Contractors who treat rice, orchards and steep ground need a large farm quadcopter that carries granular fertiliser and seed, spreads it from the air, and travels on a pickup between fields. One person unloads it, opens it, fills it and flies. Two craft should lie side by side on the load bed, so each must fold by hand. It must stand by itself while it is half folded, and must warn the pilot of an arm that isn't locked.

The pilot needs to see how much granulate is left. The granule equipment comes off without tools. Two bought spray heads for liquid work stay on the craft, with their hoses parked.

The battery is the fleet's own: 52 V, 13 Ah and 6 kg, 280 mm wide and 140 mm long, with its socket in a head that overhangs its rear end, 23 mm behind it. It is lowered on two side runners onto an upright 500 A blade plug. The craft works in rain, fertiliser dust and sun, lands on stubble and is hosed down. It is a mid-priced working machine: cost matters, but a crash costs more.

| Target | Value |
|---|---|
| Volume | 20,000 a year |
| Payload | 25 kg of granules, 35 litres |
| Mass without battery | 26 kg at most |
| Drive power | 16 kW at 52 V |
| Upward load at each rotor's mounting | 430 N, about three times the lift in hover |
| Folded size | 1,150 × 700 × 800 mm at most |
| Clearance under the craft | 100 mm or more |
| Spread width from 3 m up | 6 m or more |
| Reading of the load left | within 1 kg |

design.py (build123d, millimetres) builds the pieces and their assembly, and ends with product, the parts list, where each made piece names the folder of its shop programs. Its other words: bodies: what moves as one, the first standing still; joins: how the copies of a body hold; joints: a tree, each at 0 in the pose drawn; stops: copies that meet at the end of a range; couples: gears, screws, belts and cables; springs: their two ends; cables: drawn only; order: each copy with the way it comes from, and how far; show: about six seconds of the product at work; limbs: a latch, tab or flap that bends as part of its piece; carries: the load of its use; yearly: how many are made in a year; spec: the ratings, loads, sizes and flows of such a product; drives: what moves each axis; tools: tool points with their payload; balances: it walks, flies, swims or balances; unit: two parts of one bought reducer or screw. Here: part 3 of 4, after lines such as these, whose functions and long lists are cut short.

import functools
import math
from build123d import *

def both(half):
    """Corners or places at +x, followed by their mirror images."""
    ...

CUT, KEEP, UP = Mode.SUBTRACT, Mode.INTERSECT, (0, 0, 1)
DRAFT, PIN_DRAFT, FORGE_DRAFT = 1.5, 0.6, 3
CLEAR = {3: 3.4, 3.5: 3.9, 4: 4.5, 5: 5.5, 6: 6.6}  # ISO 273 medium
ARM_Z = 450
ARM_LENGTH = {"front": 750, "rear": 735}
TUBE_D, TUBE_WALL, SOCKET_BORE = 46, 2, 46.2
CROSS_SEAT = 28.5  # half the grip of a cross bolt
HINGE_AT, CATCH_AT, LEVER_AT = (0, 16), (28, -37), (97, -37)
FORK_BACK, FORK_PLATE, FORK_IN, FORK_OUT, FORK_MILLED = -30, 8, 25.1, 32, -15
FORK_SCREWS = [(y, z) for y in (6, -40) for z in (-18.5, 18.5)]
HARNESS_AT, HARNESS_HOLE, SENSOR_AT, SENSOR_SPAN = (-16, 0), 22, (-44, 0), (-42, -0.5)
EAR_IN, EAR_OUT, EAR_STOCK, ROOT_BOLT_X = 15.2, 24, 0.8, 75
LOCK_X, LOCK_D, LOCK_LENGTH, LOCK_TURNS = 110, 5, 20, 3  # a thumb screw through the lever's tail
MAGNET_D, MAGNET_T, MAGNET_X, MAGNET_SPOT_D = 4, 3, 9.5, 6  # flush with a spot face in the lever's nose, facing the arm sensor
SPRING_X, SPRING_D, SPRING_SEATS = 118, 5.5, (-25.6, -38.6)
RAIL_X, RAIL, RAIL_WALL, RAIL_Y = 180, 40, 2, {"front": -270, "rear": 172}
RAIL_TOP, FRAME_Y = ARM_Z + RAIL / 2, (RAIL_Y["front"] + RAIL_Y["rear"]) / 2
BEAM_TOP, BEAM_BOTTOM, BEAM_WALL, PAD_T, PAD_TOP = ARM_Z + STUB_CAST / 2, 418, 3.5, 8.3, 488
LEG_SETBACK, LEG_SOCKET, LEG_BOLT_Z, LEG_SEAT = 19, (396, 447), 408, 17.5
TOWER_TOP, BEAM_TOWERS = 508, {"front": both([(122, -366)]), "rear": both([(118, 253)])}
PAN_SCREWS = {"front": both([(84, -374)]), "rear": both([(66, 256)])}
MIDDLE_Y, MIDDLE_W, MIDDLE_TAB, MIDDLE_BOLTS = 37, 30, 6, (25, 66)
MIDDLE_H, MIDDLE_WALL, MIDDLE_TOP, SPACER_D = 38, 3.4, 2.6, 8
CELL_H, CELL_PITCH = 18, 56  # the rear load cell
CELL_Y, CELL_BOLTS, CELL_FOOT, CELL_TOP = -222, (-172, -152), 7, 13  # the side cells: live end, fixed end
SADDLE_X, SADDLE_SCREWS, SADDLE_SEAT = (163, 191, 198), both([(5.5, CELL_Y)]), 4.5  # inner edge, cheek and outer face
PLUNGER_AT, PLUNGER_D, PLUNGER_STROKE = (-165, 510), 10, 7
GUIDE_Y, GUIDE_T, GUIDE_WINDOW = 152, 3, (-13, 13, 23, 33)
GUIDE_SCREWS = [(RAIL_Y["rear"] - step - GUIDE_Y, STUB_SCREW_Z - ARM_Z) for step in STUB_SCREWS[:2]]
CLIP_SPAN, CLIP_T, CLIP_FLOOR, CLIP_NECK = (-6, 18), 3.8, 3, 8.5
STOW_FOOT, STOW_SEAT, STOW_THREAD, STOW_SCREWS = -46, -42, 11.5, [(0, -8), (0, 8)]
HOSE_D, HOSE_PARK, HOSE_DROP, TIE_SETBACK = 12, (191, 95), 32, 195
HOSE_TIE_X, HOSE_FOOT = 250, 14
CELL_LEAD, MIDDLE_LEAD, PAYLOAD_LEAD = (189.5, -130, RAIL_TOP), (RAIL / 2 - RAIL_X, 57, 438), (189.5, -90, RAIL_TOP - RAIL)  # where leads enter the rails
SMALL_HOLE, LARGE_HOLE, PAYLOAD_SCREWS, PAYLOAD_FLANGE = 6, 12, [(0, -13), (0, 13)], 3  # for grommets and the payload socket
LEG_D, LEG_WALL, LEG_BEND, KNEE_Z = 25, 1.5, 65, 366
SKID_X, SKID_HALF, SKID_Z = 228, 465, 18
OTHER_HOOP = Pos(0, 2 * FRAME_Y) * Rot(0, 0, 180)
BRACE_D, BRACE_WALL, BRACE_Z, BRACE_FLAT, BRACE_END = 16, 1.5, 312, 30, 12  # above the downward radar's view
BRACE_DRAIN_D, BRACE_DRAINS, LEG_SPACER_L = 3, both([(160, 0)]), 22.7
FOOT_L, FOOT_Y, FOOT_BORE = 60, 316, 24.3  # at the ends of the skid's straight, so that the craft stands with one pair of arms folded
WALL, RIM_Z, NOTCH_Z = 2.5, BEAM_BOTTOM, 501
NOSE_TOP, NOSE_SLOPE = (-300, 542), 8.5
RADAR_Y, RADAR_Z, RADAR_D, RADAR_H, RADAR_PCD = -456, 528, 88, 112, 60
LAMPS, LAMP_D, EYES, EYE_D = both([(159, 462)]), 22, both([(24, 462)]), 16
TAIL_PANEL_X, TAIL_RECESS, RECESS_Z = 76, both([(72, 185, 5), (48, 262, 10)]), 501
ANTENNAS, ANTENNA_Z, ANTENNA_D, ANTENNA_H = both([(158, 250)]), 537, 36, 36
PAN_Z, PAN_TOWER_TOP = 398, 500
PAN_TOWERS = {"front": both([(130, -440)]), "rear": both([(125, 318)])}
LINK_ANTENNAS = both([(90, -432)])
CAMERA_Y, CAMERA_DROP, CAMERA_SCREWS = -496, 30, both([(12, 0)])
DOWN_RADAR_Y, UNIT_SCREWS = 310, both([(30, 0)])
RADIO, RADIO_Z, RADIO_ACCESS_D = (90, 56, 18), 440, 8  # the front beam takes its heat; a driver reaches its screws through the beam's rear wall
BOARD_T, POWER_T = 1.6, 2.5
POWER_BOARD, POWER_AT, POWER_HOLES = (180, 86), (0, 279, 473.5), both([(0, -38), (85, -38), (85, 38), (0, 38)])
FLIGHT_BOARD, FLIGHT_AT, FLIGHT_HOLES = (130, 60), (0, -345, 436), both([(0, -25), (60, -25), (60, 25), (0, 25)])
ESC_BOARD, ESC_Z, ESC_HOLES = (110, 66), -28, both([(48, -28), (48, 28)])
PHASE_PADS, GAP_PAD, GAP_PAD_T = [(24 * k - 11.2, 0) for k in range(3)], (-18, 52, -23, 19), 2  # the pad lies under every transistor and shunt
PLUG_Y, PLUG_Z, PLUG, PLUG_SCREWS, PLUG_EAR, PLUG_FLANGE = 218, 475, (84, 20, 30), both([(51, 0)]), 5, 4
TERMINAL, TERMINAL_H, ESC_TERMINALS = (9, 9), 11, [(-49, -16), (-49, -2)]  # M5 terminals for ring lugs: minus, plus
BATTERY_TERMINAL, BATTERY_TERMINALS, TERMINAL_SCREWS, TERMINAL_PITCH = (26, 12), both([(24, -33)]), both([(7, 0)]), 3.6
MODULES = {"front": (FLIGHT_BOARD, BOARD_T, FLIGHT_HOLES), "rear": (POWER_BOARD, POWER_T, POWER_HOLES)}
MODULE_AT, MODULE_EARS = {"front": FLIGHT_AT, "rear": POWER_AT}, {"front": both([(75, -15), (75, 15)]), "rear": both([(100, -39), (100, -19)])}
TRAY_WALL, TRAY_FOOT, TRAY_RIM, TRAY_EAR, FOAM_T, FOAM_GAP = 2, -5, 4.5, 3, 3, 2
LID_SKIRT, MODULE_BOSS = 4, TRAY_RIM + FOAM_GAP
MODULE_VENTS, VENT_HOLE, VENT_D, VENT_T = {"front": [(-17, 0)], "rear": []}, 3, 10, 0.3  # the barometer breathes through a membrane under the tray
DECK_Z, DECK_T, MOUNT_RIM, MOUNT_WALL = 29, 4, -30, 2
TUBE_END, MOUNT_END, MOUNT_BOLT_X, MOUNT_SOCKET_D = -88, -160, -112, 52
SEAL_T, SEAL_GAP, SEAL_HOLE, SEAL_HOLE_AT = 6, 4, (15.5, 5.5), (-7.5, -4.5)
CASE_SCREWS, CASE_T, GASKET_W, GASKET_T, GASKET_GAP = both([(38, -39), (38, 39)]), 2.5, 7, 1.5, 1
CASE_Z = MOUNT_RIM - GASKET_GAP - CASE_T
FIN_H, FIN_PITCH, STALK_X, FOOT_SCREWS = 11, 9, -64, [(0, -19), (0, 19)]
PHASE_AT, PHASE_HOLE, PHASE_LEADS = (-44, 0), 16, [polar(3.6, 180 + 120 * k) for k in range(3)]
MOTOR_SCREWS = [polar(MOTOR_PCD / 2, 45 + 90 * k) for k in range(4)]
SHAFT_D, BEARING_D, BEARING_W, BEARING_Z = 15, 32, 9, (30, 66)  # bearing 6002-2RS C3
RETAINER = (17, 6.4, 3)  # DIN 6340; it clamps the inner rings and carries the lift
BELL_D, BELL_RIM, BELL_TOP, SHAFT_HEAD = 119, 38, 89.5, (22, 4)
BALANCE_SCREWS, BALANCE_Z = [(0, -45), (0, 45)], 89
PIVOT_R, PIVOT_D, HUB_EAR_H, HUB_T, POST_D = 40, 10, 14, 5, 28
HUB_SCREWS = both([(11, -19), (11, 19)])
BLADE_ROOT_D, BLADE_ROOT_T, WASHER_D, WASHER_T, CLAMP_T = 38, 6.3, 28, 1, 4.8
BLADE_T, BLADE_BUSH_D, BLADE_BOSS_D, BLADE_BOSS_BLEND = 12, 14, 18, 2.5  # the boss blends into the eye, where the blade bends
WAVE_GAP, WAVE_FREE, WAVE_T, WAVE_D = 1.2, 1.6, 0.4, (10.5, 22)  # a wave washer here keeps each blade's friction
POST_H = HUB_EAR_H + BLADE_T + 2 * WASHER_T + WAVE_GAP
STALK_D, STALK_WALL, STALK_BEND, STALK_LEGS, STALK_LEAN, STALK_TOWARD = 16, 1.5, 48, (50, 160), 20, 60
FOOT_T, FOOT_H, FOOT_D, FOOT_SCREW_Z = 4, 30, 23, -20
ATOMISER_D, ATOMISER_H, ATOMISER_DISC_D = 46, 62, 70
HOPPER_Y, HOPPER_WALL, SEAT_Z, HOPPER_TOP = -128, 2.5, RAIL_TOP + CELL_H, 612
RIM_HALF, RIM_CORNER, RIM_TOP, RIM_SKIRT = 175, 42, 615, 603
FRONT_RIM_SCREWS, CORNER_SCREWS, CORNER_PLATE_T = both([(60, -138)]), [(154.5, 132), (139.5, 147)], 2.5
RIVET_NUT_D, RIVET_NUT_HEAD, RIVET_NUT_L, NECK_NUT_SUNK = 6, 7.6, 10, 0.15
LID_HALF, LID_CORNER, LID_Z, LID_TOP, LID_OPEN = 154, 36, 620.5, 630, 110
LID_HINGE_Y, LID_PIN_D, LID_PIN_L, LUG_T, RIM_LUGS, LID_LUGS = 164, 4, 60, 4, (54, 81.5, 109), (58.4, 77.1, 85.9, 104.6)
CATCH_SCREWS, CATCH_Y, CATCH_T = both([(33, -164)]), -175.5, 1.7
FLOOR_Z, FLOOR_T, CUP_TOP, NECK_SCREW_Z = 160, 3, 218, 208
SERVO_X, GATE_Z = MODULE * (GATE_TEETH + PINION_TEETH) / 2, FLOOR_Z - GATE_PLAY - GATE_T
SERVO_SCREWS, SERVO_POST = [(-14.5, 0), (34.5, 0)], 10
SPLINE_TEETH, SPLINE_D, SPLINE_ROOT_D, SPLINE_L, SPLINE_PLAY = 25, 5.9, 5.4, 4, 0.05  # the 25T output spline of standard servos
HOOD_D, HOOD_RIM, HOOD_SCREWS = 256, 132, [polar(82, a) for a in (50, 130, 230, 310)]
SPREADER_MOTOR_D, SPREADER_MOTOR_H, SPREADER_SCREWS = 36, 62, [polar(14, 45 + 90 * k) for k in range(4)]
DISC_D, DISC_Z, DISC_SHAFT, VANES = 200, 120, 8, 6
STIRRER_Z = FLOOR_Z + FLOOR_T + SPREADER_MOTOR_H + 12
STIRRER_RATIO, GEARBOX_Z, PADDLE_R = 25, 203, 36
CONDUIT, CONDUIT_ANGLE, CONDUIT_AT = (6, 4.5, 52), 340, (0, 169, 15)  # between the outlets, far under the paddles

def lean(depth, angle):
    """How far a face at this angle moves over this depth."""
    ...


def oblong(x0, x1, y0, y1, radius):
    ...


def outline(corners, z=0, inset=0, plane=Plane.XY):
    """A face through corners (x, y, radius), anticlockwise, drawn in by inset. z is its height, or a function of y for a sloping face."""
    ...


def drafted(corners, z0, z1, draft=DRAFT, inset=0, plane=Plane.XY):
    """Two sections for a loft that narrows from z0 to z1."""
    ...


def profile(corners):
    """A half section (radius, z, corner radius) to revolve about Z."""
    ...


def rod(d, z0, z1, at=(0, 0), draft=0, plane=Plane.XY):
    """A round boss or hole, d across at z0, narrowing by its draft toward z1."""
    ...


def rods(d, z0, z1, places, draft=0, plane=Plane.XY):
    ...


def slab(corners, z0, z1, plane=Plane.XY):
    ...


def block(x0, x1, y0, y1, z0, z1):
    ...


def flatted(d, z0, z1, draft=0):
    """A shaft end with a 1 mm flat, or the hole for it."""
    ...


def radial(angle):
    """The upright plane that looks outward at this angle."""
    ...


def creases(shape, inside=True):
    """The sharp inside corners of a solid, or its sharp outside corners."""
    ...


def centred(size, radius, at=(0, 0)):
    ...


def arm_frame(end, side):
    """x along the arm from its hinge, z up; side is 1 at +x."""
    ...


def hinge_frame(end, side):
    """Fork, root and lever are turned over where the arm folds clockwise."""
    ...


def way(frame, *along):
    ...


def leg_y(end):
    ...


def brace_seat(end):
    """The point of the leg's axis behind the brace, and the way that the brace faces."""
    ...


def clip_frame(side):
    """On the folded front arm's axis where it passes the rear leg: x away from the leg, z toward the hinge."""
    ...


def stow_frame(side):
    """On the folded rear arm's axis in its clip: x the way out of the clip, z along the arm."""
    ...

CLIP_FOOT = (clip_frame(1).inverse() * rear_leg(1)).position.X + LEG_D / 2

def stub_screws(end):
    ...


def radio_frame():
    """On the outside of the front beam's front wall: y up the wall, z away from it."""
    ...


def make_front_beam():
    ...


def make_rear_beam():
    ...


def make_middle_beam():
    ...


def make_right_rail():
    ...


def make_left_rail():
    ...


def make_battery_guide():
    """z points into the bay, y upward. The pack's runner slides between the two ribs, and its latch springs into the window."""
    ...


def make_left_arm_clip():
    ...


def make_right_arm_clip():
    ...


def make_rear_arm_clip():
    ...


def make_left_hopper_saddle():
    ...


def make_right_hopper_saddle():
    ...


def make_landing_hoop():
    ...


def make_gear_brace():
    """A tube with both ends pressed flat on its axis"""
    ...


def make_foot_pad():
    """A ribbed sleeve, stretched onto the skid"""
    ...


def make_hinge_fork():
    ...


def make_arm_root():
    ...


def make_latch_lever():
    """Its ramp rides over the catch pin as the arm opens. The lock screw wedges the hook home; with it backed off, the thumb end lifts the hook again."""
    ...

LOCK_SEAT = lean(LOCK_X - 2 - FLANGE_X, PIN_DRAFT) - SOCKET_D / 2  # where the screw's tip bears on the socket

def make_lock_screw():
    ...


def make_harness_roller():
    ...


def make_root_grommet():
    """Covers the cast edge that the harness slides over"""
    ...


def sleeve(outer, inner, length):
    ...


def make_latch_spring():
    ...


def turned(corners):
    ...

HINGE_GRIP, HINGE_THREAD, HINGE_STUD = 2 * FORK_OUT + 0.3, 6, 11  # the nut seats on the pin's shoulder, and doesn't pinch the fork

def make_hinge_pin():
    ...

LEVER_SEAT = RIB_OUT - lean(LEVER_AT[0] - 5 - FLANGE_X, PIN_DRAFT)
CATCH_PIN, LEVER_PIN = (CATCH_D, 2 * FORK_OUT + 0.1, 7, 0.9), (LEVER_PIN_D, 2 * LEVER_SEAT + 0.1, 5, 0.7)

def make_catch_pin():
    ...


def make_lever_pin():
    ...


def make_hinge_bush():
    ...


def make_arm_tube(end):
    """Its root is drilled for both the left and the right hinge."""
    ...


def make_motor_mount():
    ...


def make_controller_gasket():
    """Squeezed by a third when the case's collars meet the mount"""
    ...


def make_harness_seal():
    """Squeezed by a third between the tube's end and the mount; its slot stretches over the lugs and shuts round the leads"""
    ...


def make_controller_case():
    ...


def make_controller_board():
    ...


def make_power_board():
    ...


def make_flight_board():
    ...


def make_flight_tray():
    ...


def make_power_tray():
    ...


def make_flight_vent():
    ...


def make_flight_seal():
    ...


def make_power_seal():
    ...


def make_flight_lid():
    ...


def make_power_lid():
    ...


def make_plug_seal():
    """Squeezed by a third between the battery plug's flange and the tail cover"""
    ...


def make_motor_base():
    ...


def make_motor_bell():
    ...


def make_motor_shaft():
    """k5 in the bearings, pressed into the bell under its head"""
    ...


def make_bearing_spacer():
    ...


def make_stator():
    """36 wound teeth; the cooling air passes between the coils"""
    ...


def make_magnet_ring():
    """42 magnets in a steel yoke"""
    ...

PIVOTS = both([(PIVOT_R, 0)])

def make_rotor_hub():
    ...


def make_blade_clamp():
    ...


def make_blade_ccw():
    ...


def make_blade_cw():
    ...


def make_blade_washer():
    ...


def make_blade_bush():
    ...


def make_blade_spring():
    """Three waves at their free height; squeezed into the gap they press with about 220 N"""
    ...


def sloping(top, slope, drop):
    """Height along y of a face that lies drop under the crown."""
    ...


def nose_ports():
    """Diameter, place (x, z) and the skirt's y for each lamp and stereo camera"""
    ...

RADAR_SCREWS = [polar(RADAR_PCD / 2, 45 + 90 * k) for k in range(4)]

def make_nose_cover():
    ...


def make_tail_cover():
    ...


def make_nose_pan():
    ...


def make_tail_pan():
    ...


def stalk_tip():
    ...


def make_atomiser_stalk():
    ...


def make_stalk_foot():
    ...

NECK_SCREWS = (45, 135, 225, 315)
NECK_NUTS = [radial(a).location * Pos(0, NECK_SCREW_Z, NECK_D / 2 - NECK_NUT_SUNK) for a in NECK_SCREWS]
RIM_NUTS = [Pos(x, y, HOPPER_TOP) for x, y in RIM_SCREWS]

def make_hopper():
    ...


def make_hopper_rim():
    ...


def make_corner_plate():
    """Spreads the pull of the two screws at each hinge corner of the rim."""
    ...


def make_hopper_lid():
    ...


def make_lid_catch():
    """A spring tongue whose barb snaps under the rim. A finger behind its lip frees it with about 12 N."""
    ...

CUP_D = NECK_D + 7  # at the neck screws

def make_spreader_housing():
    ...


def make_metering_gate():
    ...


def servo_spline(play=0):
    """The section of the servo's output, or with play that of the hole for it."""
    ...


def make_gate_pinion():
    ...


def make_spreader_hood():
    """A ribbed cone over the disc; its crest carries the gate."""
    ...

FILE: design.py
def make_spreading_disc():
    with BuildPart() as part:
        add(rod(DISC_D, 0, WALL, draft=3))
        revolve(profile([(0, WALL), (7.25, WALL), (7.25 - lean(22 - WALL, 1), 22), (0, 22)]).rotate(Axis.Z, 180 / VANES))
        for k in range(VANES):
            loft(drafted(oblong(6, DISC_D / 2 - 2, -1.2, 1.2, 0), WALL, 15, 1, plane=Plane.XY.rotated((0, 0, 360 / VANES * k))))
        fillet(creases(part), WALL / 2)
        add(flatted(DISC_SHAFT + 0.05, WALL, 22, -PIN_DRAFT), mode=CUT)
        Hole(CLEAR[4] / 2)
    return part.part


def make_stirrer():
    """A cap over the motor, with two slow paddles that keep the granules moving."""
    with BuildPart() as part:
        add(rod(44, 0, -WALL, draft=3))
        loft(drafted(oblong(-PADDLE_R - 7, PADDLE_R + 7, -5, 5, 3), 0, -WALL, 3))
        add(rod(14, -WALL, -13, draft=1))
        for x0, x1 in ((6, PADDLE_R), (-PADDLE_R, -6)):
            loft(drafted(oblong(x0, x1, -1.4, 1.4, 0), -WALL, -11, 1))
        for x in (PADDLE_R, -PADDLE_R):
            loft(drafted(oblong(x - 6, x + 6, -2.1, 2.1, 1), -WALL, -48, 0.8))
        fillet(creases(part), 1)
        add(flatted(DISC_SHAFT + 0.05, -WALL, -13, -PIN_DRAFT), mode=CUT)
        Hole(CLEAR[4] / 2)
    return part.part


# ---------------------------------------------------------------- bought units
def make_radar():
    r = RADAR_D / 2
    with BuildPart() as part:
        revolve(profile([(0, 0), (r + 2, 0), (r + 2, 18, 1), (r + 0.5, 19), (r - 1.5, RADAR_H, 7), (0, RADAR_H)]))
        add(rods(4, 0, 10, RADAR_SCREWS), mode=CUT)
    return part.part


def make_antenna():
    return turned([(0, -12), (6, -12), (6, 0), (ANTENNA_D / 2, 0), (ANTENNA_D / 2 - 2, ANTENNA_H, 8), (0, ANTENNA_H)])


def make_link_antenna():
    return turned([(0, -12), (6, -12), (6, 0), (9, 0), (9, 14), (6.5, 20), (5.5, 110, 4), (0, 110)])


def make_rivet_nut():
    """As it sits after setting from outside"""
    r, head, grip = RIVET_NUT_D / 2, RIVET_NUT_HEAD / 2, -HOPPER_WALL
    return turned([(2, 0), (2, -RIVET_NUT_L), (r, -RIVET_NUT_L), (r, grip - 1.5), (r + 1.2, grip - 1), (r + 1.2, grip), (r, grip), (r, r - head), (head, 0)])


def make_port_unit(d):
    """A sealed lamp or camera with a bezel and a lens"""
    return turned([(0, -22), (d / 2, -22, 1), (d / 2, 0), (d / 2 + 2.5, 0), (d / 2 + 2, 3, 1), (d / 2 - 2, 3), (d / 2 - 3, 1.5), (0, 2.5)])


def make_cased_unit(length, width, height):
    """A sealed module with two M3 holes in its base"""
    with BuildPart() as part:
        extrude(outline(oblong(-length / 2, length / 2, -width / 2, width / 2, 8)), height, UP)
        fillet(part.faces().sort_by(Axis.Z)[-1].edges(), 4)
        add(rods(3, 0, 8, UNIT_SCREWS), mode=CUT)
    return part.part


def make_camera_yoke():
    with BuildPart() as part:
        extrude(outline([(13, 0), (-13, 0), (-13, -CAMERA_DROP - 13, 12), (13, -CAMERA_DROP - 13, 12)], -26, plane=Plane.YZ), 52, (1, 0, 0))
        add(block(-17, 17, -20, 20, -60, -9), mode=CUT)
        add(rod(8.1, -23, 23, (0, -CAMERA_DROP), plane=Plane.YZ), mode=CUT)
        add(rods(3, 0, -8, CAMERA_SCREWS), mode=CUT)
    return part.part


def make_camera():
    with BuildPart() as part:
        add(rod(32, -16.8, 16.8, plane=Plane.YZ))
        fillet(part.edges().filter_by(GeomType.CIRCLE), 3)
        add([rod(8, -22.5, 22.5, plane=Plane.YZ), rod(17, 0, 20, plane=Plane.XZ)])
        add(rod(12, 20, 19, plane=Plane.XZ), mode=CUT)
    return part.part


def make_arm_sensor():
    return turned(oblong(0, 2.5, *SENSOR_SPAN, 0))


def make_latch_magnet():
    return turned(oblong(0, MAGNET_D / 2, 0, MAGNET_T, 0))


def make_thermal_pad():
    """0.5 thicker than its gap"""
    with BuildPart() as part:
        extrude(outline(oblong(*GAP_PAD, 3), ESC_Z - GAP_PAD_T - 0.5), GAP_PAD_T + 0.5, UP)
    return part.part


def make_arm_light():
    with BuildPart() as part:
        extrude(outline(oblong(-13, 13, -25, 25, 9), -FOOT_T), FOOT_T, UP)
        revolve(profile([(0, -18), (10, -18, 8), (12, -FOOT_T), (0, -FOOT_T)]))
        add(rod(10, 0, -2), mode=CUT)
        with Locations(*FOOT_SCREWS):
            Hole(CLEAR[4] / 2)
    return part.part


def make_e_clip(groove, thickness, outside):
    with BuildPart() as part:
        add(sleeve(outside, groove, thickness))
        add(block(-outside, 0, -0.42 * groove, 0.42 * groove, 0, 1), mode=CUT)
    return part.part


def make_lid_pin():
    r = LID_PIN_D / 2
    return turned([(0, 0), (r - 0.4, 0), (r, 0.4), (r, LID_PIN_L - 0.4), (r - 0.4, LID_PIN_L), (0, LID_PIN_L)])


TERMINAL_TOP, STRAP_T = POWER_AT[2] + POWER_T + TERMINAL_H, 2.5


def make_battery_plug():
    """Upright blade contacts in a shroud, with two fixing ears, a panel flange and a copper strap for each pole."""
    height, flange, strap = PLUG[2], RECESS_Z - WALL - FOAM_GAP - PLUG_Z, TERMINAL_TOP - PLUG_Z
    with BuildPart() as part:
        extrude(outline(centred(PLUG, 4)), height + 8, UP)
        extrude(outline(centred(PLUG, 4), height, 2), 8, UP, mode=CUT)
        with Locations(*both([(x, 0, height + 8) for x in (7, 14, 21, 28, 35)])):
            Box(2, 11, 16)
        extrude(outline(centred((2 * PLUG_SCREWS[0][0] + 12, 14), 4)), PLUG_EAR, UP)
        extrude(outline(centred(PLUG, 4), flange - 2.5, -PLUG_FLANGE), 2.5, UP)
        add(rods(CLEAR[5], 0, PLUG_EAR, PLUG_SCREWS), mode=CUT)
        for x, y in BATTERY_TERMINALS:
            reach = POWER_AT[1] + y - PLUG_Y
            add(block(x - 13, x + 13, 0, reach + 6, strap, strap + STRAP_T))
            add(rods(CLEAR[5] + 0.5, strap, strap + STRAP_T, [(x + step, reach) for step, _ in TERMINAL_SCREWS]), mode=CUT)
    return part.part


def make_battery_terminal():
    with BuildPart() as part:
        extrude(outline(centred(BATTERY_TERMINAL, 0.5)), TERMINAL_H, UP)
        add(rods(5, TERMINAL_H, TERMINAL_H - 9, TERMINAL_SCREWS), mode=CUT)
    return part.part


def make_load_cell():
    with BuildPart() as part:
        extrude(outline(oblong(-35, 35, -11, 11, 4)), 4, UP)
        extrude(outline(oblong(-21, 21, -11, 11, 2), 4), CELL_H - 7, UP)
        extrude(outline(oblong(-16, 16, -9, 9, 4), CELL_H - 3), 3, UP)
        with Locations(*both([(CELL_PITCH / 2, 0)])):
            Hole(CLEAR[4] / 2)
    return part.part


def make_side_load_cell():
    """A bending beam, bolted through the rail at its rear end"""
    with BuildPart() as part:
        add(slab(oblong(-11, 11, CELL_BOLTS[0] - 12, CELL_BOLTS[1] + 8, 2), 0, CELL_FOOT))
        add([block(-11, 11, CELL_Y - 12, CELL_BOLTS[0] - 7, 1.5, CELL_TOP - 1), block(-11, 11, CELL_Y - 12, CELL_Y + 12, 1.5, CELL_TOP)])
        add(rods(CLEAR[5], 0, CELL_FOOT, [(0, y) for y in CELL_BOLTS]) + rods(5, 0, CELL_TOP, SADDLE_SCREWS), mode=CUT)
    return part.part


PLUNGER_THREAD = SADDLE_X[2] - SADDLE_X[1]


def make_hopper_plunger():
    with BuildPart() as part:
        with BuildSketch():
            RegularPolygon(6, 6, major_radius=False)
        extrude(amount=6)
        add(rod(PLUNGER_D, 0, -PLUNGER_THREAD))
        add([rod(6.1, -PLUNGER_THREAD, 3), rod(4.1, 3, 6)], mode=CUT)
    return part.part


def make_plunger_pin():
    tip, collar = -PLUNGER_THREAD - PLUNGER_STROKE, 3 - PLUNGER_STROKE
    return turned([(0, tip), (2.4, tip), (3, tip + 0.6), (3, collar), (2, collar), (2, 6), (8, 6), (8, 13), (12, 16), (12, 20, 2), (0, 20)])


def make_hose_clip():
    """A P-clip that parks the hose's end."""
    with BuildPart() as part:
        add([rod(HOSE_D + 4, -6, 6, (0, HOSE_D / 2 + 2.1), plane=Plane.XZ), block(-20, -1, -6, 6, 0, 3)])
        add([rod(HOSE_D + 0.4, -6, 6, (0, HOSE_D / 2 + 2.1), plane=Plane.XZ), rod(CLEAR[4], 0, 3, (-HOSE_FOOT, 0))], mode=CUT)
    return part.part


def make_grommet(hole, wall, lead, spots=((0, 0),)):
    """As it sits, squeezed between its hole and its leads"""
    r = hole / 2
    with BuildPart() as part:
        revolve(profile([(0, -wall - 1), (r + 0.2, -wall - 1), (r + 0.8, -wall), (r, -wall), (r, 0), (r + 1.3, 0), (r + 0.9, 1.2), (0, 1.2)]))
        with Locations(*spots):
            Hole(lead / 2)
    return part.part


def make_payload_socket():
    """IEC 61076-2-101"""
    with BuildPart() as part:
        extrude(outline(oblong(-8, 8, -17, 17, 4)), PAYLOAD_FLANGE, UP)
        add([rod(15, 0, PAYLOAD_FLANGE + 12), rod(LARGE_HOLE - 0.4, 0, -5)])
        add([rod(12, PAYLOAD_FLANGE + 4, PAYLOAD_FLANGE + 12), *rods(3.2, 0, PAYLOAD_FLANGE, PAYLOAD_SCREWS)], mode=CUT)
    return part.part


def make_payload_plug():
    """Unscrewed, it lets the hopper lift out with its spreader"""
    return turned([(r, PAYLOAD_FLANGE + z) for r, z in ((0, 5), (6, 5), (6, 12), (7.5, 12), (7.5, 34), (5.5, 45), (0, 45))])


def make_harness_bush():
    """Lines the harness hole through fork and pad"""
    r = HARNESS_HOLE / 2
    return turned([(r - 1.5, -16), (r - 0.9, -20), (r - 0.2, -20), (r + 0.3, -14), (r + 0.3, 0), (r + 2, 0), (r + 1.5, 1.5), (r - 1.5, 1.5)])


def make_arm_tie(hose=False):
    with BuildPart() as part:
        add(rod(TUBE_D + 3, -4, 4, plane=Plane.YZ))
        add(rod(HOSE_D + 5, -4, 4, (0, -HOSE_DROP), plane=Plane.YZ) if hose else block(-4, 4, -4, 4, -TUBE_D / 2 - 6, 0))
        add(rod(TUBE_D, -4, 4, plane=Plane.YZ), mode=CUT)
        if hose:
            add(rod(HOSE_D + 0.4, -4, 4, (0, -HOSE_DROP), plane=Plane.YZ), mode=CUT)
    return part.part


def make_atomiser():
    r = ATOMISER_D / 2
    with BuildPart() as part:
        revolve(profile([(0, 0), (0, 12 - ATOMISER_H), (3.05, 12 - ATOMISER_H), (3.05, -ATOMISER_H), (r + 4, -ATOMISER_H), (r + 4, 8 - ATOMISER_H, 2), (r, 12 - ATOMISER_H),
                         (r, -6, 6), (FOOT_D / 2, 0), (FOOT_D / 2, 20), (STALK_D / 2 + 0.05, 20), (STALK_D / 2 + 0.05, 0)]))
        add(rod(9, r - 2, r + 14, (0, -30), plane=radial(180)))  # hose barb
        add(rod(3.8, 4, FOOT_D, (0, 10), plane=Plane.YZ), mode=CUT)
    return part.part


def make_atomiser_disc():
    r = ATOMISER_DISC_D / 2
    return turned([(0, -12), (10, -12), (r, -6), (r, -3), (8, -3), (8, -0.2), (3, -0.2), (3, 11.8), (0, 11.8)])


def make_spreader_motor():
    with BuildPart() as part:
        add([rod(SPREADER_MOTOR_D, 0, SPREADER_MOTOR_H), rod(12, 0, -FLOOR_T)])
        Hole(DISC_SHAFT / 2 + 0.03)
        add(rods(3, 0, 8, SPREADER_SCREWS), mode=CUT)
        add(rod(CONDUIT[0] + 0.1, CONDUIT_AT[2], SPREADER_MOTOR_D, (0, CONDUIT_AT[1] - FLOOR_Z - FLOOR_T), plane=radial(CONDUIT_ANGLE)), mode=CUT)
    return part.part

def make_spreader_shaft():
    low = DISC_Z + WALL
    with BuildPart() as part:
        add([flatted(DISC_SHAFT, low, low + 21), rod(DISC_SHAFT, low + 21, GEARBOX_Z - 0.5)])
        add(rod(4, low, low + 10), mode=CUT)
    return part.part


def make_stirrer_shaft():
    with BuildPart() as part:
        add([rod(DISC_SHAFT, GEARBOX_Z, STIRRER_Z - 11), flatted(DISC_SHAFT, STIRRER_Z - 11, STIRRER_Z)])
        add(rod(4, STIRRER_Z, STIRRER_Z - 10), mode=CUT)
    return part.part


def make_gate_servo():
    with BuildPart() as part:
        extrude(outline(oblong(-10, 30, -10, 10, 2)), 38, UP)
        extrude(outline(oblong(-18, 38, -9, 9, 2), SERVO_POST), 2.5, UP)
        add([rod(6.1, 0, 8), *rods(3.2, SERVO_POST, SERVO_POST + 3, SERVO_SCREWS)], mode=CUT)
    return part.part


def make_servo_output():
    with BuildPart() as part:
        extrude(servo_spline(), SPLINE_L + 0.2, UP)
        add(rod(6, SPLINE_L + 0.2, FLOOR_Z + FLOOR_T + 7.9 - GATE_Z))
        add(rod(3, 0, 7), mode=CUT)
    return part.part


# diameter and height of each screw's head; width across flats, hexagon height and full height of each nut
HEADS = {"ISO4762": {3: (5.5, 3), 4: (7, 4), 5: (8.5, 5), 6: (10, 6)}, "ISO7380": {3: (5.7, 1.65), 4: (7.6, 2.2), 5: (9.5, 2.75)}, "TAPPING": {2.9: (5.5, 2.4), 3.5: (6.6, 2.9), 4.2: (8, 3.5)}}
NUTS = {4: (7, 3.2, 5), 5: (8, 4.7, 6.2), 6: (10, 5.2, 7), 12: (18, 6, 6)}


@functools.cache
def make_screw(name):
    kind, size = name.split()
    d, length = map(float, size.lstrip("M").split("x"))
    head, high = HEADS[kind][d]
    tip = (0.4, 0.8 * d) if kind == "TAPPING" else (d / 2 - 0.5, 0.5)
    bevel = 0.4 if kind == "ISO4762" else 0.55 * high
    with BuildPart() as part:
        revolve(profile([(0, -length), (tip[0], -length), (d / 2, tip[1] - length), (d / 2, 0), (head / 2, 0), (head / 2, high - bevel), (head / 2 - bevel, high), (0, high)]))
        with BuildSketch(Plane.XY.offset(high)):
            RegularPolygon(0.4 * d if kind == "ISO4762" else 0.28 * d, 6, major_radius=False)
        extrude(amount=-0.55 * high, mode=CUT)
    return part.part


@functools.cache
def make_nut(d, sizes=None):
    flats, hexagon, high = sizes or NUTS[d]
    with BuildPart() as part:
        with BuildSketch():
            RegularPolygon(flats / 2, 6, major_radius=False)
        extrude(amount=hexagon)
        add(rod(0.9 * flats, 0, high))
        Hole(d / 2)
    return part.part


SHOULDER = CLAMP_T + POST_H - HUB_EAR_H


def make_blade_bolt():
    """ISO 7379 shoulder screw."""
    r = PIVOT_D / 2 - 0.015
    with BuildPart() as part:
        revolve(profile([(0, -SHOULDER - 13), (3.4, -SHOULDER - 13), (4, -SHOULDER - 12.4), (4, -SHOULDER), (r, -SHOULDER), (r, 0), (8, 0), (8, 7, 0.8), (0, 7)]))
        with BuildSketch(Plane.XY.offset(7)):
            RegularPolygon(2.5, 6, major_radius=False)
        extrude(amount=-4, mode=CUT)
    return part.part


# ---------------------------------------------------------------- where each copy stands
ARMS = {"front left": ("front", -1), "front right": ("front", 1), "rear left": ("rear", -1), "rear right": ("rear", 1)}
# sense of rotation, angle of the hub, and how far each of its blades is folded
ROTORS = {"front left": (1, 56, (-5, -3)), "front right": (-1, 42, (0, 1)), "rear left": (-1, 131, (-0.5, -4.5)), "rear right": (1, 30, (-2.5, 1))}
OVER = Rot(180, 0, 0)
HOME = Location()
HOPPER = Pos(0, HOPPER_Y)
arms = [arm_frame(*arm) for arm in ARMS.values()]
hinges = [hinge_frame(*arm) for arm in ARMS.values()]
pads = [hinge * Plane.YZ.location for hinge in hinges]
locks = [hinge * Pos(LOCK_X, LOCK_SEAT - LOCK_LENGTH) * Rot(90, 0, 0) for hinge in hinges]
motors = [arm_frame(end, side) * Pos(ARM_LENGTH[end], 0) for end, side in ARMS.values()]
bells = [Pos(motor.position) * Rot(0, 0, rotor[1]) for motor, rotor in zip(motors, ROTORS.values())]
hubs = [bell * Pos(0, 0, BELL_TOP) for bell in bells]
blades = [hub * Rot(0, 0, 180 * k) * Pos(PIVOT_R, 0, HUB_EAR_H + WASHER_T + BLADE_T / 2) * Rot(0, 0, fold) for hub, rotor in zip(hubs, ROTORS.values()) for k, fold in enumerate(rotor[2])]
feet = [motor * Pos(STALK_X, 0, CASE_Z) for motor in motors]
stalks = [foot * Rot(0, 0, side * STALK_TOWARD) for foot, side in zip(feet[2:], (-1, 1))]
atomisers = [stalk * stalk_tip() for stalk in stalks]
hoops = [OTHER_HOOP, HOME]
braces = [Plane(Vector(0, at.Y, at.Z) + facing * (LEG_D / 2 + BRACE_WALL), (1, 0, 0), facing).location for at, facing in map(brace_seat, RAIL_Y)]
brace_holes = both([(brace_seat("front")[0].X, 0)])
leg_sockets = [Pos(side * RAIL_X, leg_y(end), LEG_BOLT_Z) * Rot(0, side * 90, 0) for end, side in ARMS.values()]
guides = [Plane((side * (RAIL_X - RAIL / 2), GUIDE_Y, ARM_Z), (0, -side, 0), (-side, 0, 0)).location for side in (-1, 1)]
clips = [clip_frame(side) for side in (-1, 1)]
stows = [stow_frame(side) for side in (-1, 1)]
payload_socket = Pos(PAYLOAD_LEAD) * OVER
side_cells, rear_cell = [Pos(side * RAIL_X, 0, RAIL_TOP) for side in (-1, 1)], Pos(0, MIDDLE_Y, RAIL_TOP)
plungers = [Pos(side * SADDLE_X[2], *PLUNGER_AT) * Rot(0, side * 90, 0) for side in (-1, 1)]
flight, power, plug = Pos(FLIGHT_AT), Pos(POWER_AT), Pos(0, PLUG_Y, PLUG_Z)
flight_lid, power_lid = (board_at * Pos(0, 0, thickness + MODULE_BOSS) for board_at, thickness in ((flight, BOARD_T), (power, POWER_T)))
terminals = [power * Pos(x, y, POWER_T) for x, y in BATTERY_TERMINALS]
corner_plates = [HOPPER * Pos(x, y, RIM_TOP) * Rot(0, 0, math.copysign(45, -x)) for x, y in both([tuple(sum(pair) / 2 for pair in zip(*CORNER_SCREWS))])]
conduit = HOPPER * radial(CONDUIT_ANGLE).location * Pos(CONDUIT_AT)
parks = [Pos(side * HOSE_PARK[0], HOSE_PARK[1], RAIL_TOP + MIDDLE_TAB) * Rot(0, 0, 90 - 90 * side) for side in (-1, 1)]
ports = [Pos(x, y + 2.5 * (z - d / 2 - 2.5 - RIM_Z) / (sloping(NOSE_TOP, NOSE_SLOPE, 17)(y + 2.5) - RIM_Z), z) * Rot(90, 0, 0) for d, (x, z), y in nose_ports()]
servo = HOPPER * Pos(SERVO_X, 0)
neck = [HOPPER * radial(a).location for a in NECK_SCREWS]
grommets = [*map(Pos, both([CELL_LEAD])), Pos(MIDDLE_LEAD) * Rot(0, 90, 0)]
middle_bolts, cell_bolts = (both([(RAIL_X, y) for y in places]) for places in (MIDDLE_BOLTS, CELL_BOLTS))
rail_bolts = [Pos(side * RAIL_X + face * RAIL / 2, y, z) * Rot(0, face * 90, 0) for side in (1, -1) for face in (1, -1) for end in RAIL_Y
              for y, z in stub_screws(end)[len(GUIDE_SCREWS) if end == "rear" and face != side else 0:]]  # the guides' screws take the other places


def at(frames, z=0, spots=((0, 0),), over=False):
    """A place at each spot of each frame; over turns the piece upside down."""
    return [frame * Pos(x, y, z) * (OVER if over else HOME) for frame in frames for x, y in spots]


def upright(spot):
    """A pin's frame in each hinge, with its head up."""
    return [hinge * Pos(*spot) * (OVER if way(hinge, *UP).Z < 0 else HOME) for hinge in hinges]


SCREWS = {
    "Rail bolt": ("ISO7380 M5x10", rail_bolts),
    "Middle beam bolt": ("ISO4762 M5x55", at([HOME], RAIL_TOP + MIDDLE_TAB, middle_bolts)),
    "Leg bolt": ("ISO4762 M5x45", at(leg_sockets, LEG_SEAT)),
    "Brace bolt": ("ISO4762 M5x35", at(braces, BRACE_WALL, brace_holes)),
    "Fork screw": ("ISO4762 M6x16", at(pads, FORK_BACK + FORK_PLATE, FORK_SCREWS)),
    "Guide screw": ("ISO7380 M5x16", at(guides, GUIDE_T, GUIDE_SCREWS)),
    "Arm clip screw": ("TAPPING 3.5x9.5", at([clip * Plane.YZ.location for clip in clips], CLIP_FOOT + CLIP_FLOOR)),
    "Rear clip screw": ("ISO7380 M4x12", [stow * Pos(STOW_SEAT - math.copysign(lean(z, PIN_DRAFT), z), y, z) * Plane.YZ.location for stow in stows for y, z in STOW_SCREWS]),
    "Socket screw": ("ISO7380 M3x5", at([payload_socket], PAYLOAD_FLANGE, PAYLOAD_SCREWS)),
    "Side cell screw": ("ISO4762 M5x55", at([HOME], RAIL_TOP + CELL_FOOT, cell_bolts)),
    "Saddle screw": ("ISO4762 M5x12", at(side_cells, CELL_TOP + SADDLE_SEAT, SADDLE_SCREWS)),
    "Rear cell screw": ("ISO4762 M4x10", at([rear_cell], 4, both([(CELL_PITCH / 2, 0)]))),
    "Hose clip screw": ("ISO7380 M4x8", at(parks, 3, [(-HOSE_FOOT, 0)])),
    "Power board screw": ("TAPPING 2.9x13", at([power], TRAY_FOOT, POWER_HOLES, True)),
    "Flight board screw": ("TAPPING 2.9x13", at([flight], TRAY_FOOT, FLIGHT_HOLES, True)),
    "Module screw": ("ISO4762 M3x8", [place for end in MODULES for place in at([Pos(MODULE_AT[end])], TRAY_FOOT + TRAY_EAR, MODULE_EARS[end])]),
    "Plug screw": ("ISO4762 M5x16", at([plug], PLUG_EAR, PLUG_SCREWS)),
    "Terminal screw": ("ISO7380 M5x10", at(terminals, TERMINAL_H + STRAP_T, TERMINAL_SCREWS)),
    "Radar screw": ("ISO7380 M4x10", at([Pos(0, RADAR_Y)], RADAR_Z - WALL, RADAR_SCREWS, True)),
    "Cover screw": ("TAPPING 4.2x13", at([HOME], TOWER_TOP - BEAM_WALL, BEAM_TOWERS["front"] + BEAM_TOWERS["rear"], True)),
    "Pan tower screw": ("TAPPING 4.2x13", at([HOME], PAN_TOWER_TOP - WALL, PAN_TOWERS["front"] + PAN_TOWERS["rear"], True)),
    "Pan screw": ("ISO7380 M4x10", at([HOME], RIM_Z - WALL, PAN_SCREWS["front"] + PAN_SCREWS["rear"], True)),
    "Camera screw": ("ISO7380 M3x8", at([Pos(0, CAMERA_Y)], PAN_Z + WALL, CAMERA_SCREWS)),
    "Radio screw": ("ISO7380 M3x8", at([radio_frame()], -BEAM_WALL, UNIT_SCREWS, True)),
    "Down radar screw": ("ISO7380 M3x8", at([Pos(0, DOWN_RADAR_Y)], PAN_Z + WALL, UNIT_SCREWS)),
    "Root bolt": ("ISO4762 M5x65", at(upright((ROOT_BOLT_X, 0)), CROSS_SEAT)),
    "Mount bolt": ("ISO4762 M5x65", at(motors, CROSS_SEAT, [(MOUNT_BOLT_X, 0)])),
    "Shaft screw": ("ISO4762 M6x12", at(bells, BEARING_Z[0] - RETAINER[2], over=True)),
    "Motor screw": ("ISO4762 M6x16", at(motors, DECK_Z - DECK_T, MOTOR_SCREWS, True)),
    "Controller board screw": ("ISO4762 M3x6", at(motors, ESC_Z + BOARD_T, ESC_HOLES)),
    "Case screw": ("ISO7380 M4x12", at(motors, CASE_Z, CASE_SCREWS, True)),
    "Hub screw": ("ISO4762 M5x12", at(hubs, HUB_T, HUB_SCREWS)),
    "Balance screw": ("ISO7380 M3x5", at(bells, BALANCE_Z, BALANCE_SCREWS)),
    "Foot screw": ("ISO4762 M4x10", at(feet, -FOOT_T, FOOT_SCREWS, True)),
    "Stalk screw": ("TAPPING 3.5x8", at([stalk * radial(a).location for stalk in stalks for a in (0, 120, 240)], FOOT_D / 2, [(0, FOOT_SCREW_Z)])),
    "Atomiser screw": ("TAPPING 3.5x8", at([unit * Plane.YZ.location for unit in atomisers], FOOT_D / 2, [(0, 10)])),
    "Rim screw": ("ISO7380 M4x16", at([HOPPER], RIM_TOP, FRONT_RIM_SCREWS) + at([HOPPER], RIM_TOP + CORNER_PLATE_T, both(CORNER_SCREWS))),
    "Catch screw": ("TAPPING 2.9x9.5", at([HOPPER], LID_TOP + WALL, CATCH_SCREWS)),
    "Neck screw": ("ISO7380 M4x16", at(neck, CUP_D / 2, [(0, NECK_SCREW_Z)])),
    "Spreader motor screw": ("ISO7380 M3x8", at([HOPPER], FLOOR_Z, SPREADER_SCREWS, True)),
    "Servo screw": ("TAPPING 2.9x9.5", at([servo], FLOOR_Z + FLOOR_T + SERVO_POST + 2.5, SERVO_SCREWS)),
    "Pinion screw": ("ISO7380 M3x6", at([servo], GATE_Z - 1.5, over=True)),
    "Hood screw": ("TAPPING 3.5x13", at([HOPPER], FLOOR_Z + FLOOR_T, HOOD_SCREWS)),
    "Disc screw": ("ISO7380 M4x10", at([HOPPER], DISC_Z, over=True)),
    "Stirrer screw": ("ISO7380 M4x10", at([HOPPER], STIRRER_Z + WALL)),
}
LOCK_NUTS = {
    "Side cell nut": (5, at([HOME], RAIL_TOP - RAIL, cell_bolts, True)),
    "Middle beam nut": (5, at([HOME], RAIL_TOP - RAIL, middle_bolts, True)),
    "Leg nut": (5, at(leg_sockets, -LEG_SEAT, over=True)),
    "Brace nut": (5, at(braces, -BRACE_WALL - LEG_D, brace_holes, True)),
    "Root nut": (5, at(upright((ROOT_BOLT_X, 0)), -CROSS_SEAT, over=True)),
    "Mount nut": (5, at(motors, -CROSS_SEAT, [(MOUNT_BOLT_X, 0)], True)),
    "Hinge nut": (HINGE_THREAD, at(upright(HINGE_AT), FORK_OUT - HINGE_GRIP - 1.6, over=True)),
}


def copies(piece, places):
    return [place * piece for place in places]


def screws(name):
    return copies(make_screw(SCREWS[name][0]), SCREWS[name][1])


def nuts(name):
    return copies(make_nut(LOCK_NUTS[name][0]), LOCK_NUTS[name][1])


if __name__ == "__main__":
    assembly = Compound(children=[
        HOME * make_front_beam(),  # Front beam-1
        HOME * make_rear_beam(),  # Rear beam-1
        HOME * make_middle_beam(),  # Middle beam-1
        Pos(-RAIL_X, 0, ARM_Z) * make_left_rail(),  # Left rail-1
        Pos(RAIL_X, 0, ARM_Z) * make_right_rail(),  # Right rail-1
        *copies(sleeve(SPACER_D, 5.3, RAIL - RAIL_WALL), at([HOME], RAIL_TOP, middle_bolts + cell_bolts, True)),  # Rail spacer
        *copies(make_battery_guide(), guides),  # Battery guide
        clips[0] * make_left_arm_clip(),  # Left arm clip-1
        clips[1] * make_right_arm_clip(),  # Right arm clip-1
        *copies(make_rear_arm_clip(), stows),  # Rear arm clip
        rear_cell * make_load_cell(),  # Load cell-1
        *copies(make_side_load_cell(), side_cells),  # Side load cell
        HOME * make_left_hopper_saddle(),  # Left hopper saddle-1
        HOME * make_right_hopper_saddle(),  # Right hopper saddle-1
        *copies(make_hopper_plunger(), plungers),  # Hopper plunger
        *copies(make_plunger_pin(), plungers),  # Plunger pin
        *copies(make_hose_clip(), parks),  # Hose clip
        *copies(make_grommet(SMALL_HOLE, RAIL_WALL, 3), grommets),  # Small grommet
        payload_socket * make_payload_socket(),  # Payload socket-1
        payload_socket * make_payload_plug(),  # Payload plug-1
        *copies(make_landing_hoop(), hoops),  # Landing hoop
        *copies(make_gear_brace(), braces),  # Gear brace
        *copies(sleeve(SPACER_D, 5.3, LEG_SPACER_L), at(braces, -BRACE_WALL, brace_holes, True)),  # Leg spacer
        *copies(make_foot_pad(), [hoop * Pos(SKID_X, FRAME_Y + s * FOOT_Y, SKID_Z) * Rot(90, 0, 0) for hoop in hoops for s in (1, -1)]),  # Foot pad
        HOME * make_nose_cover(),  # Nose cover-1
        HOME * make_tail_cover(),  # Tail cover-1
        HOME * make_nose_pan(),  # Nose pan-1
        HOME * make_tail_pan(),  # Tail pan-1
        power * make_power_tray(),  # Power tray-1
        power * make_power_board(),  # Power board-1
        *copies(make_battery_terminal(), terminals),  # Battery terminal
        power_lid * Pos(0, 0, -FOAM_T) * make_power_seal(),  # Power seal-1
        power_lid * make_power_lid(),  # Power lid-1
        flight * make_flight_tray(),  # Flight tray-1
        *copies(make_flight_vent(), at([flight], TRAY_FOOT, MODULE_VENTS["front"], True)),  # Flight vent
        flight * make_flight_board(),  # Flight board-1
        flight_lid * Pos(0, 0, -FOAM_T) * make_flight_seal(),  # Flight seal-1
        flight_lid * make_flight_lid(),  # Flight lid-1
        plug * make_battery_plug(),  # Battery plug-1
        Pos(0, PLUG_Y, RECESS_Z - WALL - FOAM_GAP) * make_plug_seal(),  # Plug seal-1
        Pos(0, RADAR_Y, RADAR_Z) * make_radar(),  # Radar-1
        Pos(0, DOWN_RADAR_Y, PAN_Z) * OVER * make_cased_unit(96, 64, 30),  # Down radar-1
        radio_frame() * make_cased_unit(*RADIO),  # Radio-1
        *copies(make_antenna(), at([HOME], ANTENNA_Z, ANTENNAS)),  # Antenna
        *copies(make_link_antenna(), at([HOME], PAN_Z, LINK_ANTENNAS, True)),  # Link antenna
        *copies(make_nut(12), at([HOME], ANTENNA_Z - WALL, ANTENNAS, True) + at([HOME], PAN_Z + WALL, LINK_ANTENNAS)),  # Antenna nut
        *copies(make_port_unit(LAMP_D), ports[:2]),  # Lamp
        *copies(make_port_unit(EYE_D), ports[2:]),  # Stereo camera
        Pos(0, CAMERA_Y, PAN_Z) * make_camera_yoke(),  # Camera yoke-1
        Pos(0, CAMERA_Y, PAN_Z - CAMERA_DROP) * make_camera(),  # Pilot camera-1
        *copies(make_hinge_fork(), hinges),  # Hinge fork
        *copies(make_arm_sensor(), at(pads, 0, [SENSOR_AT])),  # Arm sensor
        *copies(make_nut(5, (7, 2.5, 2.5)), at(pads, FORK_BACK + FORK_PLATE, [SENSOR_AT])),  # Sensor nut
        *copies(make_harness_bush(), at(pads, FORK_BACK + FORK_PLATE, [HARNESS_AT])),  # Harness bush
        *copies(make_hinge_pin(), at(upright(HINGE_AT), FORK_OUT)),  # Hinge pin
        *copies(sleeve(18, 6.4, 1.6), at(upright(HINGE_AT), FORK_OUT - HINGE_GRIP, over=True)),  # Hinge washer
        *copies(make_catch_pin(), at(upright(CATCH_AT), FORK_OUT)),  # Catch pin
        *copies(make_e_clip(*CATCH_PIN[2:], 14), at(upright(CATCH_AT), FORK_OUT - CATCH_PIN[1] - CATCH_PIN[3])),  # Catch pin clip
        *copies(make_arm_root(), hinges),  # Arm root
        *copies(make_hinge_bush(), [hinge * Pos(*HINGE_AT) * turn * Pos(0, 0, EAR_OUT) for hinge in hinges for turn in (HOME, OVER)]),  # Hinge bush
        *copies(make_harness_roller(), upright(HINGE_AT)),  # Harness roller
        *copies(make_root_grommet(), hinges),  # Root grommet
        *copies(make_latch_lever(), hinges),  # Latch lever
        *copies(make_lock_screw(), locks),  # Lock screw
        *copies(make_latch_magnet(), at(pads, MAGNET_X, [SENSOR_AT])),  # Latch magnet
        *copies(make_latch_spring(), [hinge * Pos(SPRING_X, SPRING_SEATS[0]) * Rot(90, 0, 0) for hinge in hinges]),  # Latch spring
        *copies(make_lever_pin(), at(upright(LEVER_AT), LEVER_SEAT)),  # Lever pin
        *copies(make_e_clip(*LEVER_PIN[2:], 11), at(upright(LEVER_AT), LEVER_SEAT - LEVER_PIN[1] - LEVER_PIN[3])),  # Lever pin clip
        *copies(make_arm_tube("front"), arms[:2]),  # Front arm tube
        *copies(make_arm_tube("rear"), arms[2:]),  # Rear arm tube
        *copies(make_arm_tie(), at(motors[:2], 0, [(-TIE_SETBACK, 0)])),  # Arm tie
        *copies(make_arm_tie(hose=True), at(motors[2:], 0, [(-TIE_SETBACK, 0), (HOSE_TIE_X - ARM_LENGTH["rear"], 0)])),  # Hose tie
        *copies(make_motor_mount(), motors),  # Motor mount
        *copies(make_grommet(PHASE_HOLE, DECK_T, 4, PHASE_LEADS), at(motors, DECK_Z, [PHASE_AT])),  # Deck grommet
        *copies(make_grommet(SMALL_HOLE, CASE_T, 3), at(feet, CASE_T)),  # Case grommet
        *copies(make_controller_gasket(), at(motors, MOUNT_RIM - GASKET_GAP)),  # Controller gasket
        *copies(make_harness_seal(), at([motor * Plane.YZ.location for motor in motors], TUBE_END - SEAL_T)),  # Harness seal
        *copies(make_controller_case(), motors),  # Controller case
        *copies(make_controller_board(), at(motors, ESC_Z)),  # Controller board
        *copies(make_thermal_pad(), motors),  # Thermal pad
        *copies(make_arm_light(), feet[:2]),  # Arm light
        *copies(make_motor_base(), motors),  # Motor base
        *copies(make_stator(), motors),  # Stator
        *copies(sleeve(BEARING_D, 20.6, BEARING_W), [motor * Pos(0, 0, z) for motor in motors for z in BEARING_Z]),  # Bearing outer ring
        *copies(sleeve(20.4, SHAFT_D, BEARING_W), [motor * Pos(0, 0, z) for motor in motors for z in BEARING_Z]),  # Bearing inner ring
        *copies(make_bearing_spacer(), at(bells, BEARING_Z[0] + BEARING_W)),  # Bearing spacer
        *copies(make_motor_shaft(), bells),  # Motor shaft
        *copies(sleeve(*RETAINER), at(bells, BEARING_Z[0], over=True)),  # Shaft retainer
        *copies(make_motor_bell(), bells),  # Motor bell
        *copies(make_magnet_ring(), bells),  # Magnet ring
        *copies(make_rotor_hub(), hubs),  # Rotor hub
        *copies(make_blade_ccw(), blades[:2] + blades[6:]),  # Blade CCW
        *copies(make_blade_cw(), blades[2:6]),  # Blade CW
        *copies(make_blade_washer(), [blade * Pos(0, 0, z) for blade in blades for z in (-BLADE_T / 2 - WASHER_T, BLADE_T / 2)]),  # Blade washer
        *copies(make_blade_bush(), at(blades, -BLADE_T / 2)),  # Blade bush
        *copies(make_blade_spring(), at(hubs, POST_H - WAVE_GAP / 2, PIVOTS)),  # Blade spring
        *copies(make_blade_clamp(), at(hubs, POST_H)),  # Blade clamp
        *copies(make_blade_bolt(), at(hubs, POST_H + CLAMP_T, PIVOTS)),  # Blade bolt
        *copies(make_stalk_foot(), feet[2:]),  # Stalk foot
        *copies(make_atomiser_stalk(), stalks),  # Atomiser stalk
        *copies(make_atomiser(), atomisers),  # Atomiser motor
        *copies(make_atomiser_disc(), at(atomisers, -ATOMISER_H)),  # Atomiser disc
        HOPPER * make_hopper(),  # Hopper-1
        *copies(make_rivet_nut(), [HOPPER * place for place in NECK_NUTS]),  # Neck nut
        *copies(make_rivet_nut(), [HOPPER * place for place in RIM_NUTS]),  # Rim nut
        HOPPER * make_hopper_rim(),  # Hopper rim-1
        *copies(make_corner_plate(), corner_plates),  # Corner plate
        HOPPER * make_hopper_lid(),  # Hopper lid-1
        HOPPER * make_lid_catch(),  # Lid catch-1
        *copies(make_lid_pin(), [HOPPER * Pos(s * (RIM_LUGS[0] - 2.5), LID_HINGE_Y, LID_Z) * Rot(0, s * 90, 0) for s in (-1, 1)]),  # Lid pin
        HOPPER * make_spreader_housing(),  # Spreader housing-1
        HOPPER * make_spreader_hood(),  # Spreader hood-1
        HOPPER * Pos(0, 0, GATE_Z) * make_metering_gate(),  # Metering gate-1
        servo * Pos(0, 0, GATE_Z) * make_gate_pinion(),  # Gate pinion-1
        servo * Pos(0, 0, FLOOR_Z + FLOOR_T) * make_gate_servo(),  # Gate servo-1
        servo * Pos(0, 0, GATE_Z) * make_servo_output(),  # Servo output-1
        HOPPER * Pos(0, 0, FLOOR_Z + FLOOR_T) * make_spreader_motor(),  # Spreader motor-1
        HOPPER * make_spreader_shaft(),  # Spreader shaft-1
        HOPPER * make_stirrer_shaft(),  # Stirrer shaft-1
        conduit * sleeve(*CONDUIT),  # Lead conduit-1
        HOPPER * Pos(0, 0, DISC_Z) * make_spreading_disc(),  # Spreading disc-1
        HOPPER * Pos(0, 0, STIRRER_Z + WALL) * make_stirrer(),  # Stirrer-1
        *screws("Rail bolt"),  # Rail bolt
        *screws("Middle beam bolt"),  # Middle beam bolt
        *screws("Leg bolt"),  # Leg bolt
        *screws("Brace bolt"),  # Brace bolt
        *screws("Fork screw"),  # Fork screw
        *screws("Guide screw"),  # Guide screw
        *screws("Arm clip screw"),  # Arm clip screw
        *screws("Rear clip screw"),  # Rear clip screw
        *screws("Socket screw"),  # Socket screw
        *screws("Side cell screw"),  # Side cell screw
        *screws("Saddle screw"),  # Saddle screw
        *screws("Rear cell screw"),  # Rear cell screw
        *screws("Hose clip screw"),  # Hose clip screw
        *screws("Power board screw"),  # Power board screw
        *screws("Flight board screw"),  # Flight board screw
        *screws("Module screw"),  # Module screw
        *screws("Plug screw"),  # Plug screw
        *screws("Terminal screw"),  # Terminal screw
        *screws("Radar screw"),  # Radar screw
        *screws("Cover screw"),  # Cover screw
        *screws("Pan tower screw"),  # Pan tower screw
        *screws("Pan screw"),  # Pan screw
        *screws("Camera screw"),  # Camera screw
        *screws("Radio screw"),  # Radio screw
        *screws("Down radar screw"),  # Down radar screw
        *screws("Root bolt"),  # Root bolt
        *screws("Mount bolt"),  # Mount bolt
        *screws("Shaft screw"),  # Shaft screw
        *screws("Motor screw"),  # Motor screw
        *screws("Controller board screw"),  # Controller board screw
        *screws("Case screw"),  # Case screw
        *screws("Hub screw"),  # Hub screw
        *screws("Balance screw"),  # Balance screw
        *screws("Foot screw"),  # Foot screw
        *screws("Stalk screw"),  # Stalk screw
        *screws("Atomiser screw"),  # Atomiser screw
        *screws("Rim screw"),  # Rim screw
        *screws("Catch screw"),  # Catch screw
        *screws("Neck screw"),  # Neck screw
        *screws("Spreader motor screw"),  # Spreader motor screw
        *screws("Servo screw"),  # Servo screw
        *screws("Pinion screw"),  # Pinion screw
        *screws("Hood screw"),  # Hood screw
        *screws("Disc screw"),  # Disc screw
        *screws("Stirrer screw"),  # Stirrer screw
        *nuts("Side cell nut"),  # Side cell nut
        *nuts("Middle beam nut"),  # Middle beam nut
        *nuts("Leg nut"),  # Leg nut
        *nuts("Brace nut"),  # Brace nut

        *nuts("Root nut"),  # Root nut
        *nuts("Mount nut"),  # Mount nut
        *nuts("Hinge nut"),  # Hinge nut
    ])


# ---------------------------------------------------------------- pieces
ALLOY, TOUGH_ALLOY, NYLON, STAINLESS, TOUGH_STEEL = "aluminium A380", "aluminium A356", "PA6-GF30", "stainless steel 304", "alloy steel 42CrMo4"
BLACK_COAT, BLACK_ANODISED, BLACK, GREY, SLATE = "#23252b paint", "#23252b anodised aluminium", "#202226 plastic", "#6c7f92 plastic", "#3a3f4b paint"
MADE = {
    (TOUGH_ALLOY, BLACK_COAT): ["Front beam", "Rear beam", "Arm root"],
    (ALLOY, BLACK_COAT): ["Middle beam", "Hinge fork", "Motor mount", "Controller case", "Left hopper saddle", "Right hopper saddle"],
    (ALLOY, SLATE): ["Motor bell"],
    ("aluminium 6061-T6", BLACK_ANODISED): ["Left rail", "Right rail", "Landing hoop", "Gear brace", "Atomiser stalk", "Motor base"],
    ("aluminium 6061-T6", "aluminium"): ["Bearing spacer"],
    ("aluminium 7075-T6", "#3a3f4b anodised aluminium"): ["Latch lever", "Rotor hub", "Blade clamp"],
    (STAINLESS, "stainless steel"): ["Latch spring"],
    (TOUGH_STEEL, "zinc steel"): ["Hinge pin", "Catch pin", "Lever pin"],
    (TOUGH_STEEL, "steel"): ["Motor shaft"],
    ("ASA", GREY): ["Nose cover", "Tail cover"],
    ("ASA", BLACK): ["Nose pan", "Tail pan"],
    ("PC-ABS V0", BLACK): ["Power tray", "Power lid", "Flight tray", "Flight lid"],
    ("PA6-CF30", "#3d424d plastic"): ["Blade CCW", "Blade CW"],
    (NYLON, "#3d424d plastic"): ["Battery guide"],
    (NYLON, BLACK): ["Left arm clip", "Right arm clip", "Rear arm clip", "Corner plate", "Stalk foot", "Spreader housing", "Spreader hood", "Spreading disc", "Stirrer"],
    ("PA6", BLACK): ["Gate pinion"],
    ("acetal (POM)", BLACK): ["Lid catch", "Metering gate"],
    ("HDPE", "#4f5f7a plastic"): ["Hopper"],
    ("PP", "#435a7d plastic"): ["Hopper rim", "Hopper lid"],
    ("rubber EPDM", "black rubber"): ["Foot pad"],
    ("foam", "black rubber"): ["Controller gasket", "Harness seal", "Power seal", "Flight seal", "Plug seal"],  # closed-cell EPDM
    ("FR4", "green plastic"): ["Power board", "Flight board", "Controller board"],
}
PITCH = {3: 0.5, 4: 0.7, 5: 0.8, 6: 1, 8: 1.25, 12: 1.75}


def threads(d, z0, z1, spots=((0, 0),), male=False, pitch=None):
    return [{"male": male, "d": d, "pitch": pitch or PITCH[d], "from": [x, y, z0], "to": [x, y, z1]} for x, y in spots]


def bought(name, finish, material, grams, tapped=(), **more):
    return {"bought": name, "finish": finish, "material": material, "grams": grams, **({"threads": tapped} if tapped else {}), **more}


MOTOR = "frameless brushless outrunner motor 100 x 33, 48 rpm/V, 52 V 4000 W"
ATOMISER = "centrifugal atomiser with brushless motor 52 V 60 W"
GIMBAL = "pilot camera with tilt servo 12 V 3 W"
SERVO = "sealed servo with angle feedback 12 V 6 W, 270 degrees, 25T spline"
GEAR_MOTOR = "sealed brushless gear motor with driver 52 V 70 W, 1100 rpm, and a 25:1 planetary gearbox on its second shaft"
PLUNGER = "indexing plunger M10 x 1 with spring and rest position, pin 6 x 7"
pieces = {name: {"folder": name.lower().replace(" ", "_"), "material": material, "finish": finish} for (material, finish), names in MADE.items() for name in names}
pieces |= {name: {"bought": size} for name, (size, _) in SCREWS.items()}  # those in tapped holes come with a locking patch
pieces |= {name: {"bought": f"ISO7040 M{d}"} for name, (d, _) in LOCK_NUTS.items()}
for name in ("Middle beam bolt", "Rim screw", "Catch screw", "Neck screw", "Balance screw", "Terminal screw"):
    pieces[name]["finish"] = "stainless steel"
pieces |= {
    "Catch pin clip": {"bought": "DIN6799 7"},
    "Lever pin clip": {"bought": "DIN6799 5"},
    "Latch magnet": {"bought": f"MAGNET {MAGNET_D}x{MAGNET_T}"},
    "Antenna nut": {"bought": "ISO4035 M12"},
    "Bearing outer ring": {"bought": "BEARING 6002"},  # ordered as 6002-2RS C3: the two press fits would close a normal clearance
    "Bearing inner ring": {"bought": "BEARING 6002"},
    "Hinge washer": bought("large washer 6.4 x 18 x 1.6 to ISO 7093", "stainless steel", STAINLESS, 3),
    "Shaft retainer": bought("hardened washer 6.4 x 17 x 3 to DIN 6340, zinc flake", "zinc steel", "steel C45", 4.6),
    "Lid pin": bought(f"grooved pin {LID_PIN_D} x {LID_PIN_L} to ISO 8740", "stainless steel", STAINLESS, 6),
    "Blade bolt": bought("shoulder screw 10 x 20, M8, to ISO 7379", "stainless steel", STAINLESS, 27.5, threads(8, -SHOULDER, -SHOULDER - 13, male=True)),
    "Case screw": bought("sealing button screw M4 x 12, with a ring under its head", "stainless steel", STAINLESS, 1.5, threads(4, 0, -12, male=True)),
    "Blade washer": bought("plastic thrust washer 10.3 x 28 x 1", BLACK, "acetal (POM)", 0.8),
    "Blade spring": bought("wave spring washer 10.5 x 22 x 0.4, three waves, 1.6 high when free", "stainless steel", "stainless spring steel 301", 0.9, flexible=True),
    "Blade bush": bought("knurled mould-in bush 10.1 x 14 x 12", "brass", "brass C360", 7.5),
    "Lock screw": bought("knurled thumb screw M5 x 20 with a locking patch", BLACK, STAINLESS, 6, threads(LOCK_D, 0, -LOCK_LENGTH, male=True)),
    "Harness roller": bought("cable roller 33 x 30, bore 10.2", BLACK, "acetal (POM)", 11),
    "Root grommet": bought("oval edge grommet for a 36 x 24 hole", "black rubber", "rubber EPDM", 1.2),
    "Hinge bush": bought("flanged plain bush 10 x 12 x 9, PTFE-lined bronze", "bronze", "phosphor bronze", 3.6),
    "Front arm tube": bought("carbon fibre tube 46 x 2 x 614, cut and drilled", "#17181b plastic", "carbon fibre", 265),
    "Rear arm tube": bought("carbon fibre tube 46 x 2 x 599, cut and drilled", "#17181b plastic", "carbon fibre", 258),
    "Rail spacer": bought("spacer sleeve 8 x 5.3 x 38", "aluminium", "aluminium 6061-T6", 3),
    "Leg spacer": bought("spacer sleeve 8 x 5.3, cut to 22.7", "aluminium", "aluminium 6061-T6", 2),
    "Arm tie": bought("cable tie 8 wide", "#4a4e57 plastic", "PA6", 2),
    "Hose tie": bought("cable tie with hose holder 12", "#4a4e57 plastic", "PA6", 3),
    "Hose clip": bought("P-clip 12", BLACK, "PA6", 2),
    "Small grommet": bought("grommet for a 6 mm hole in a 2 mm wall", "black rubber", "rubber EPDM", 0.2),
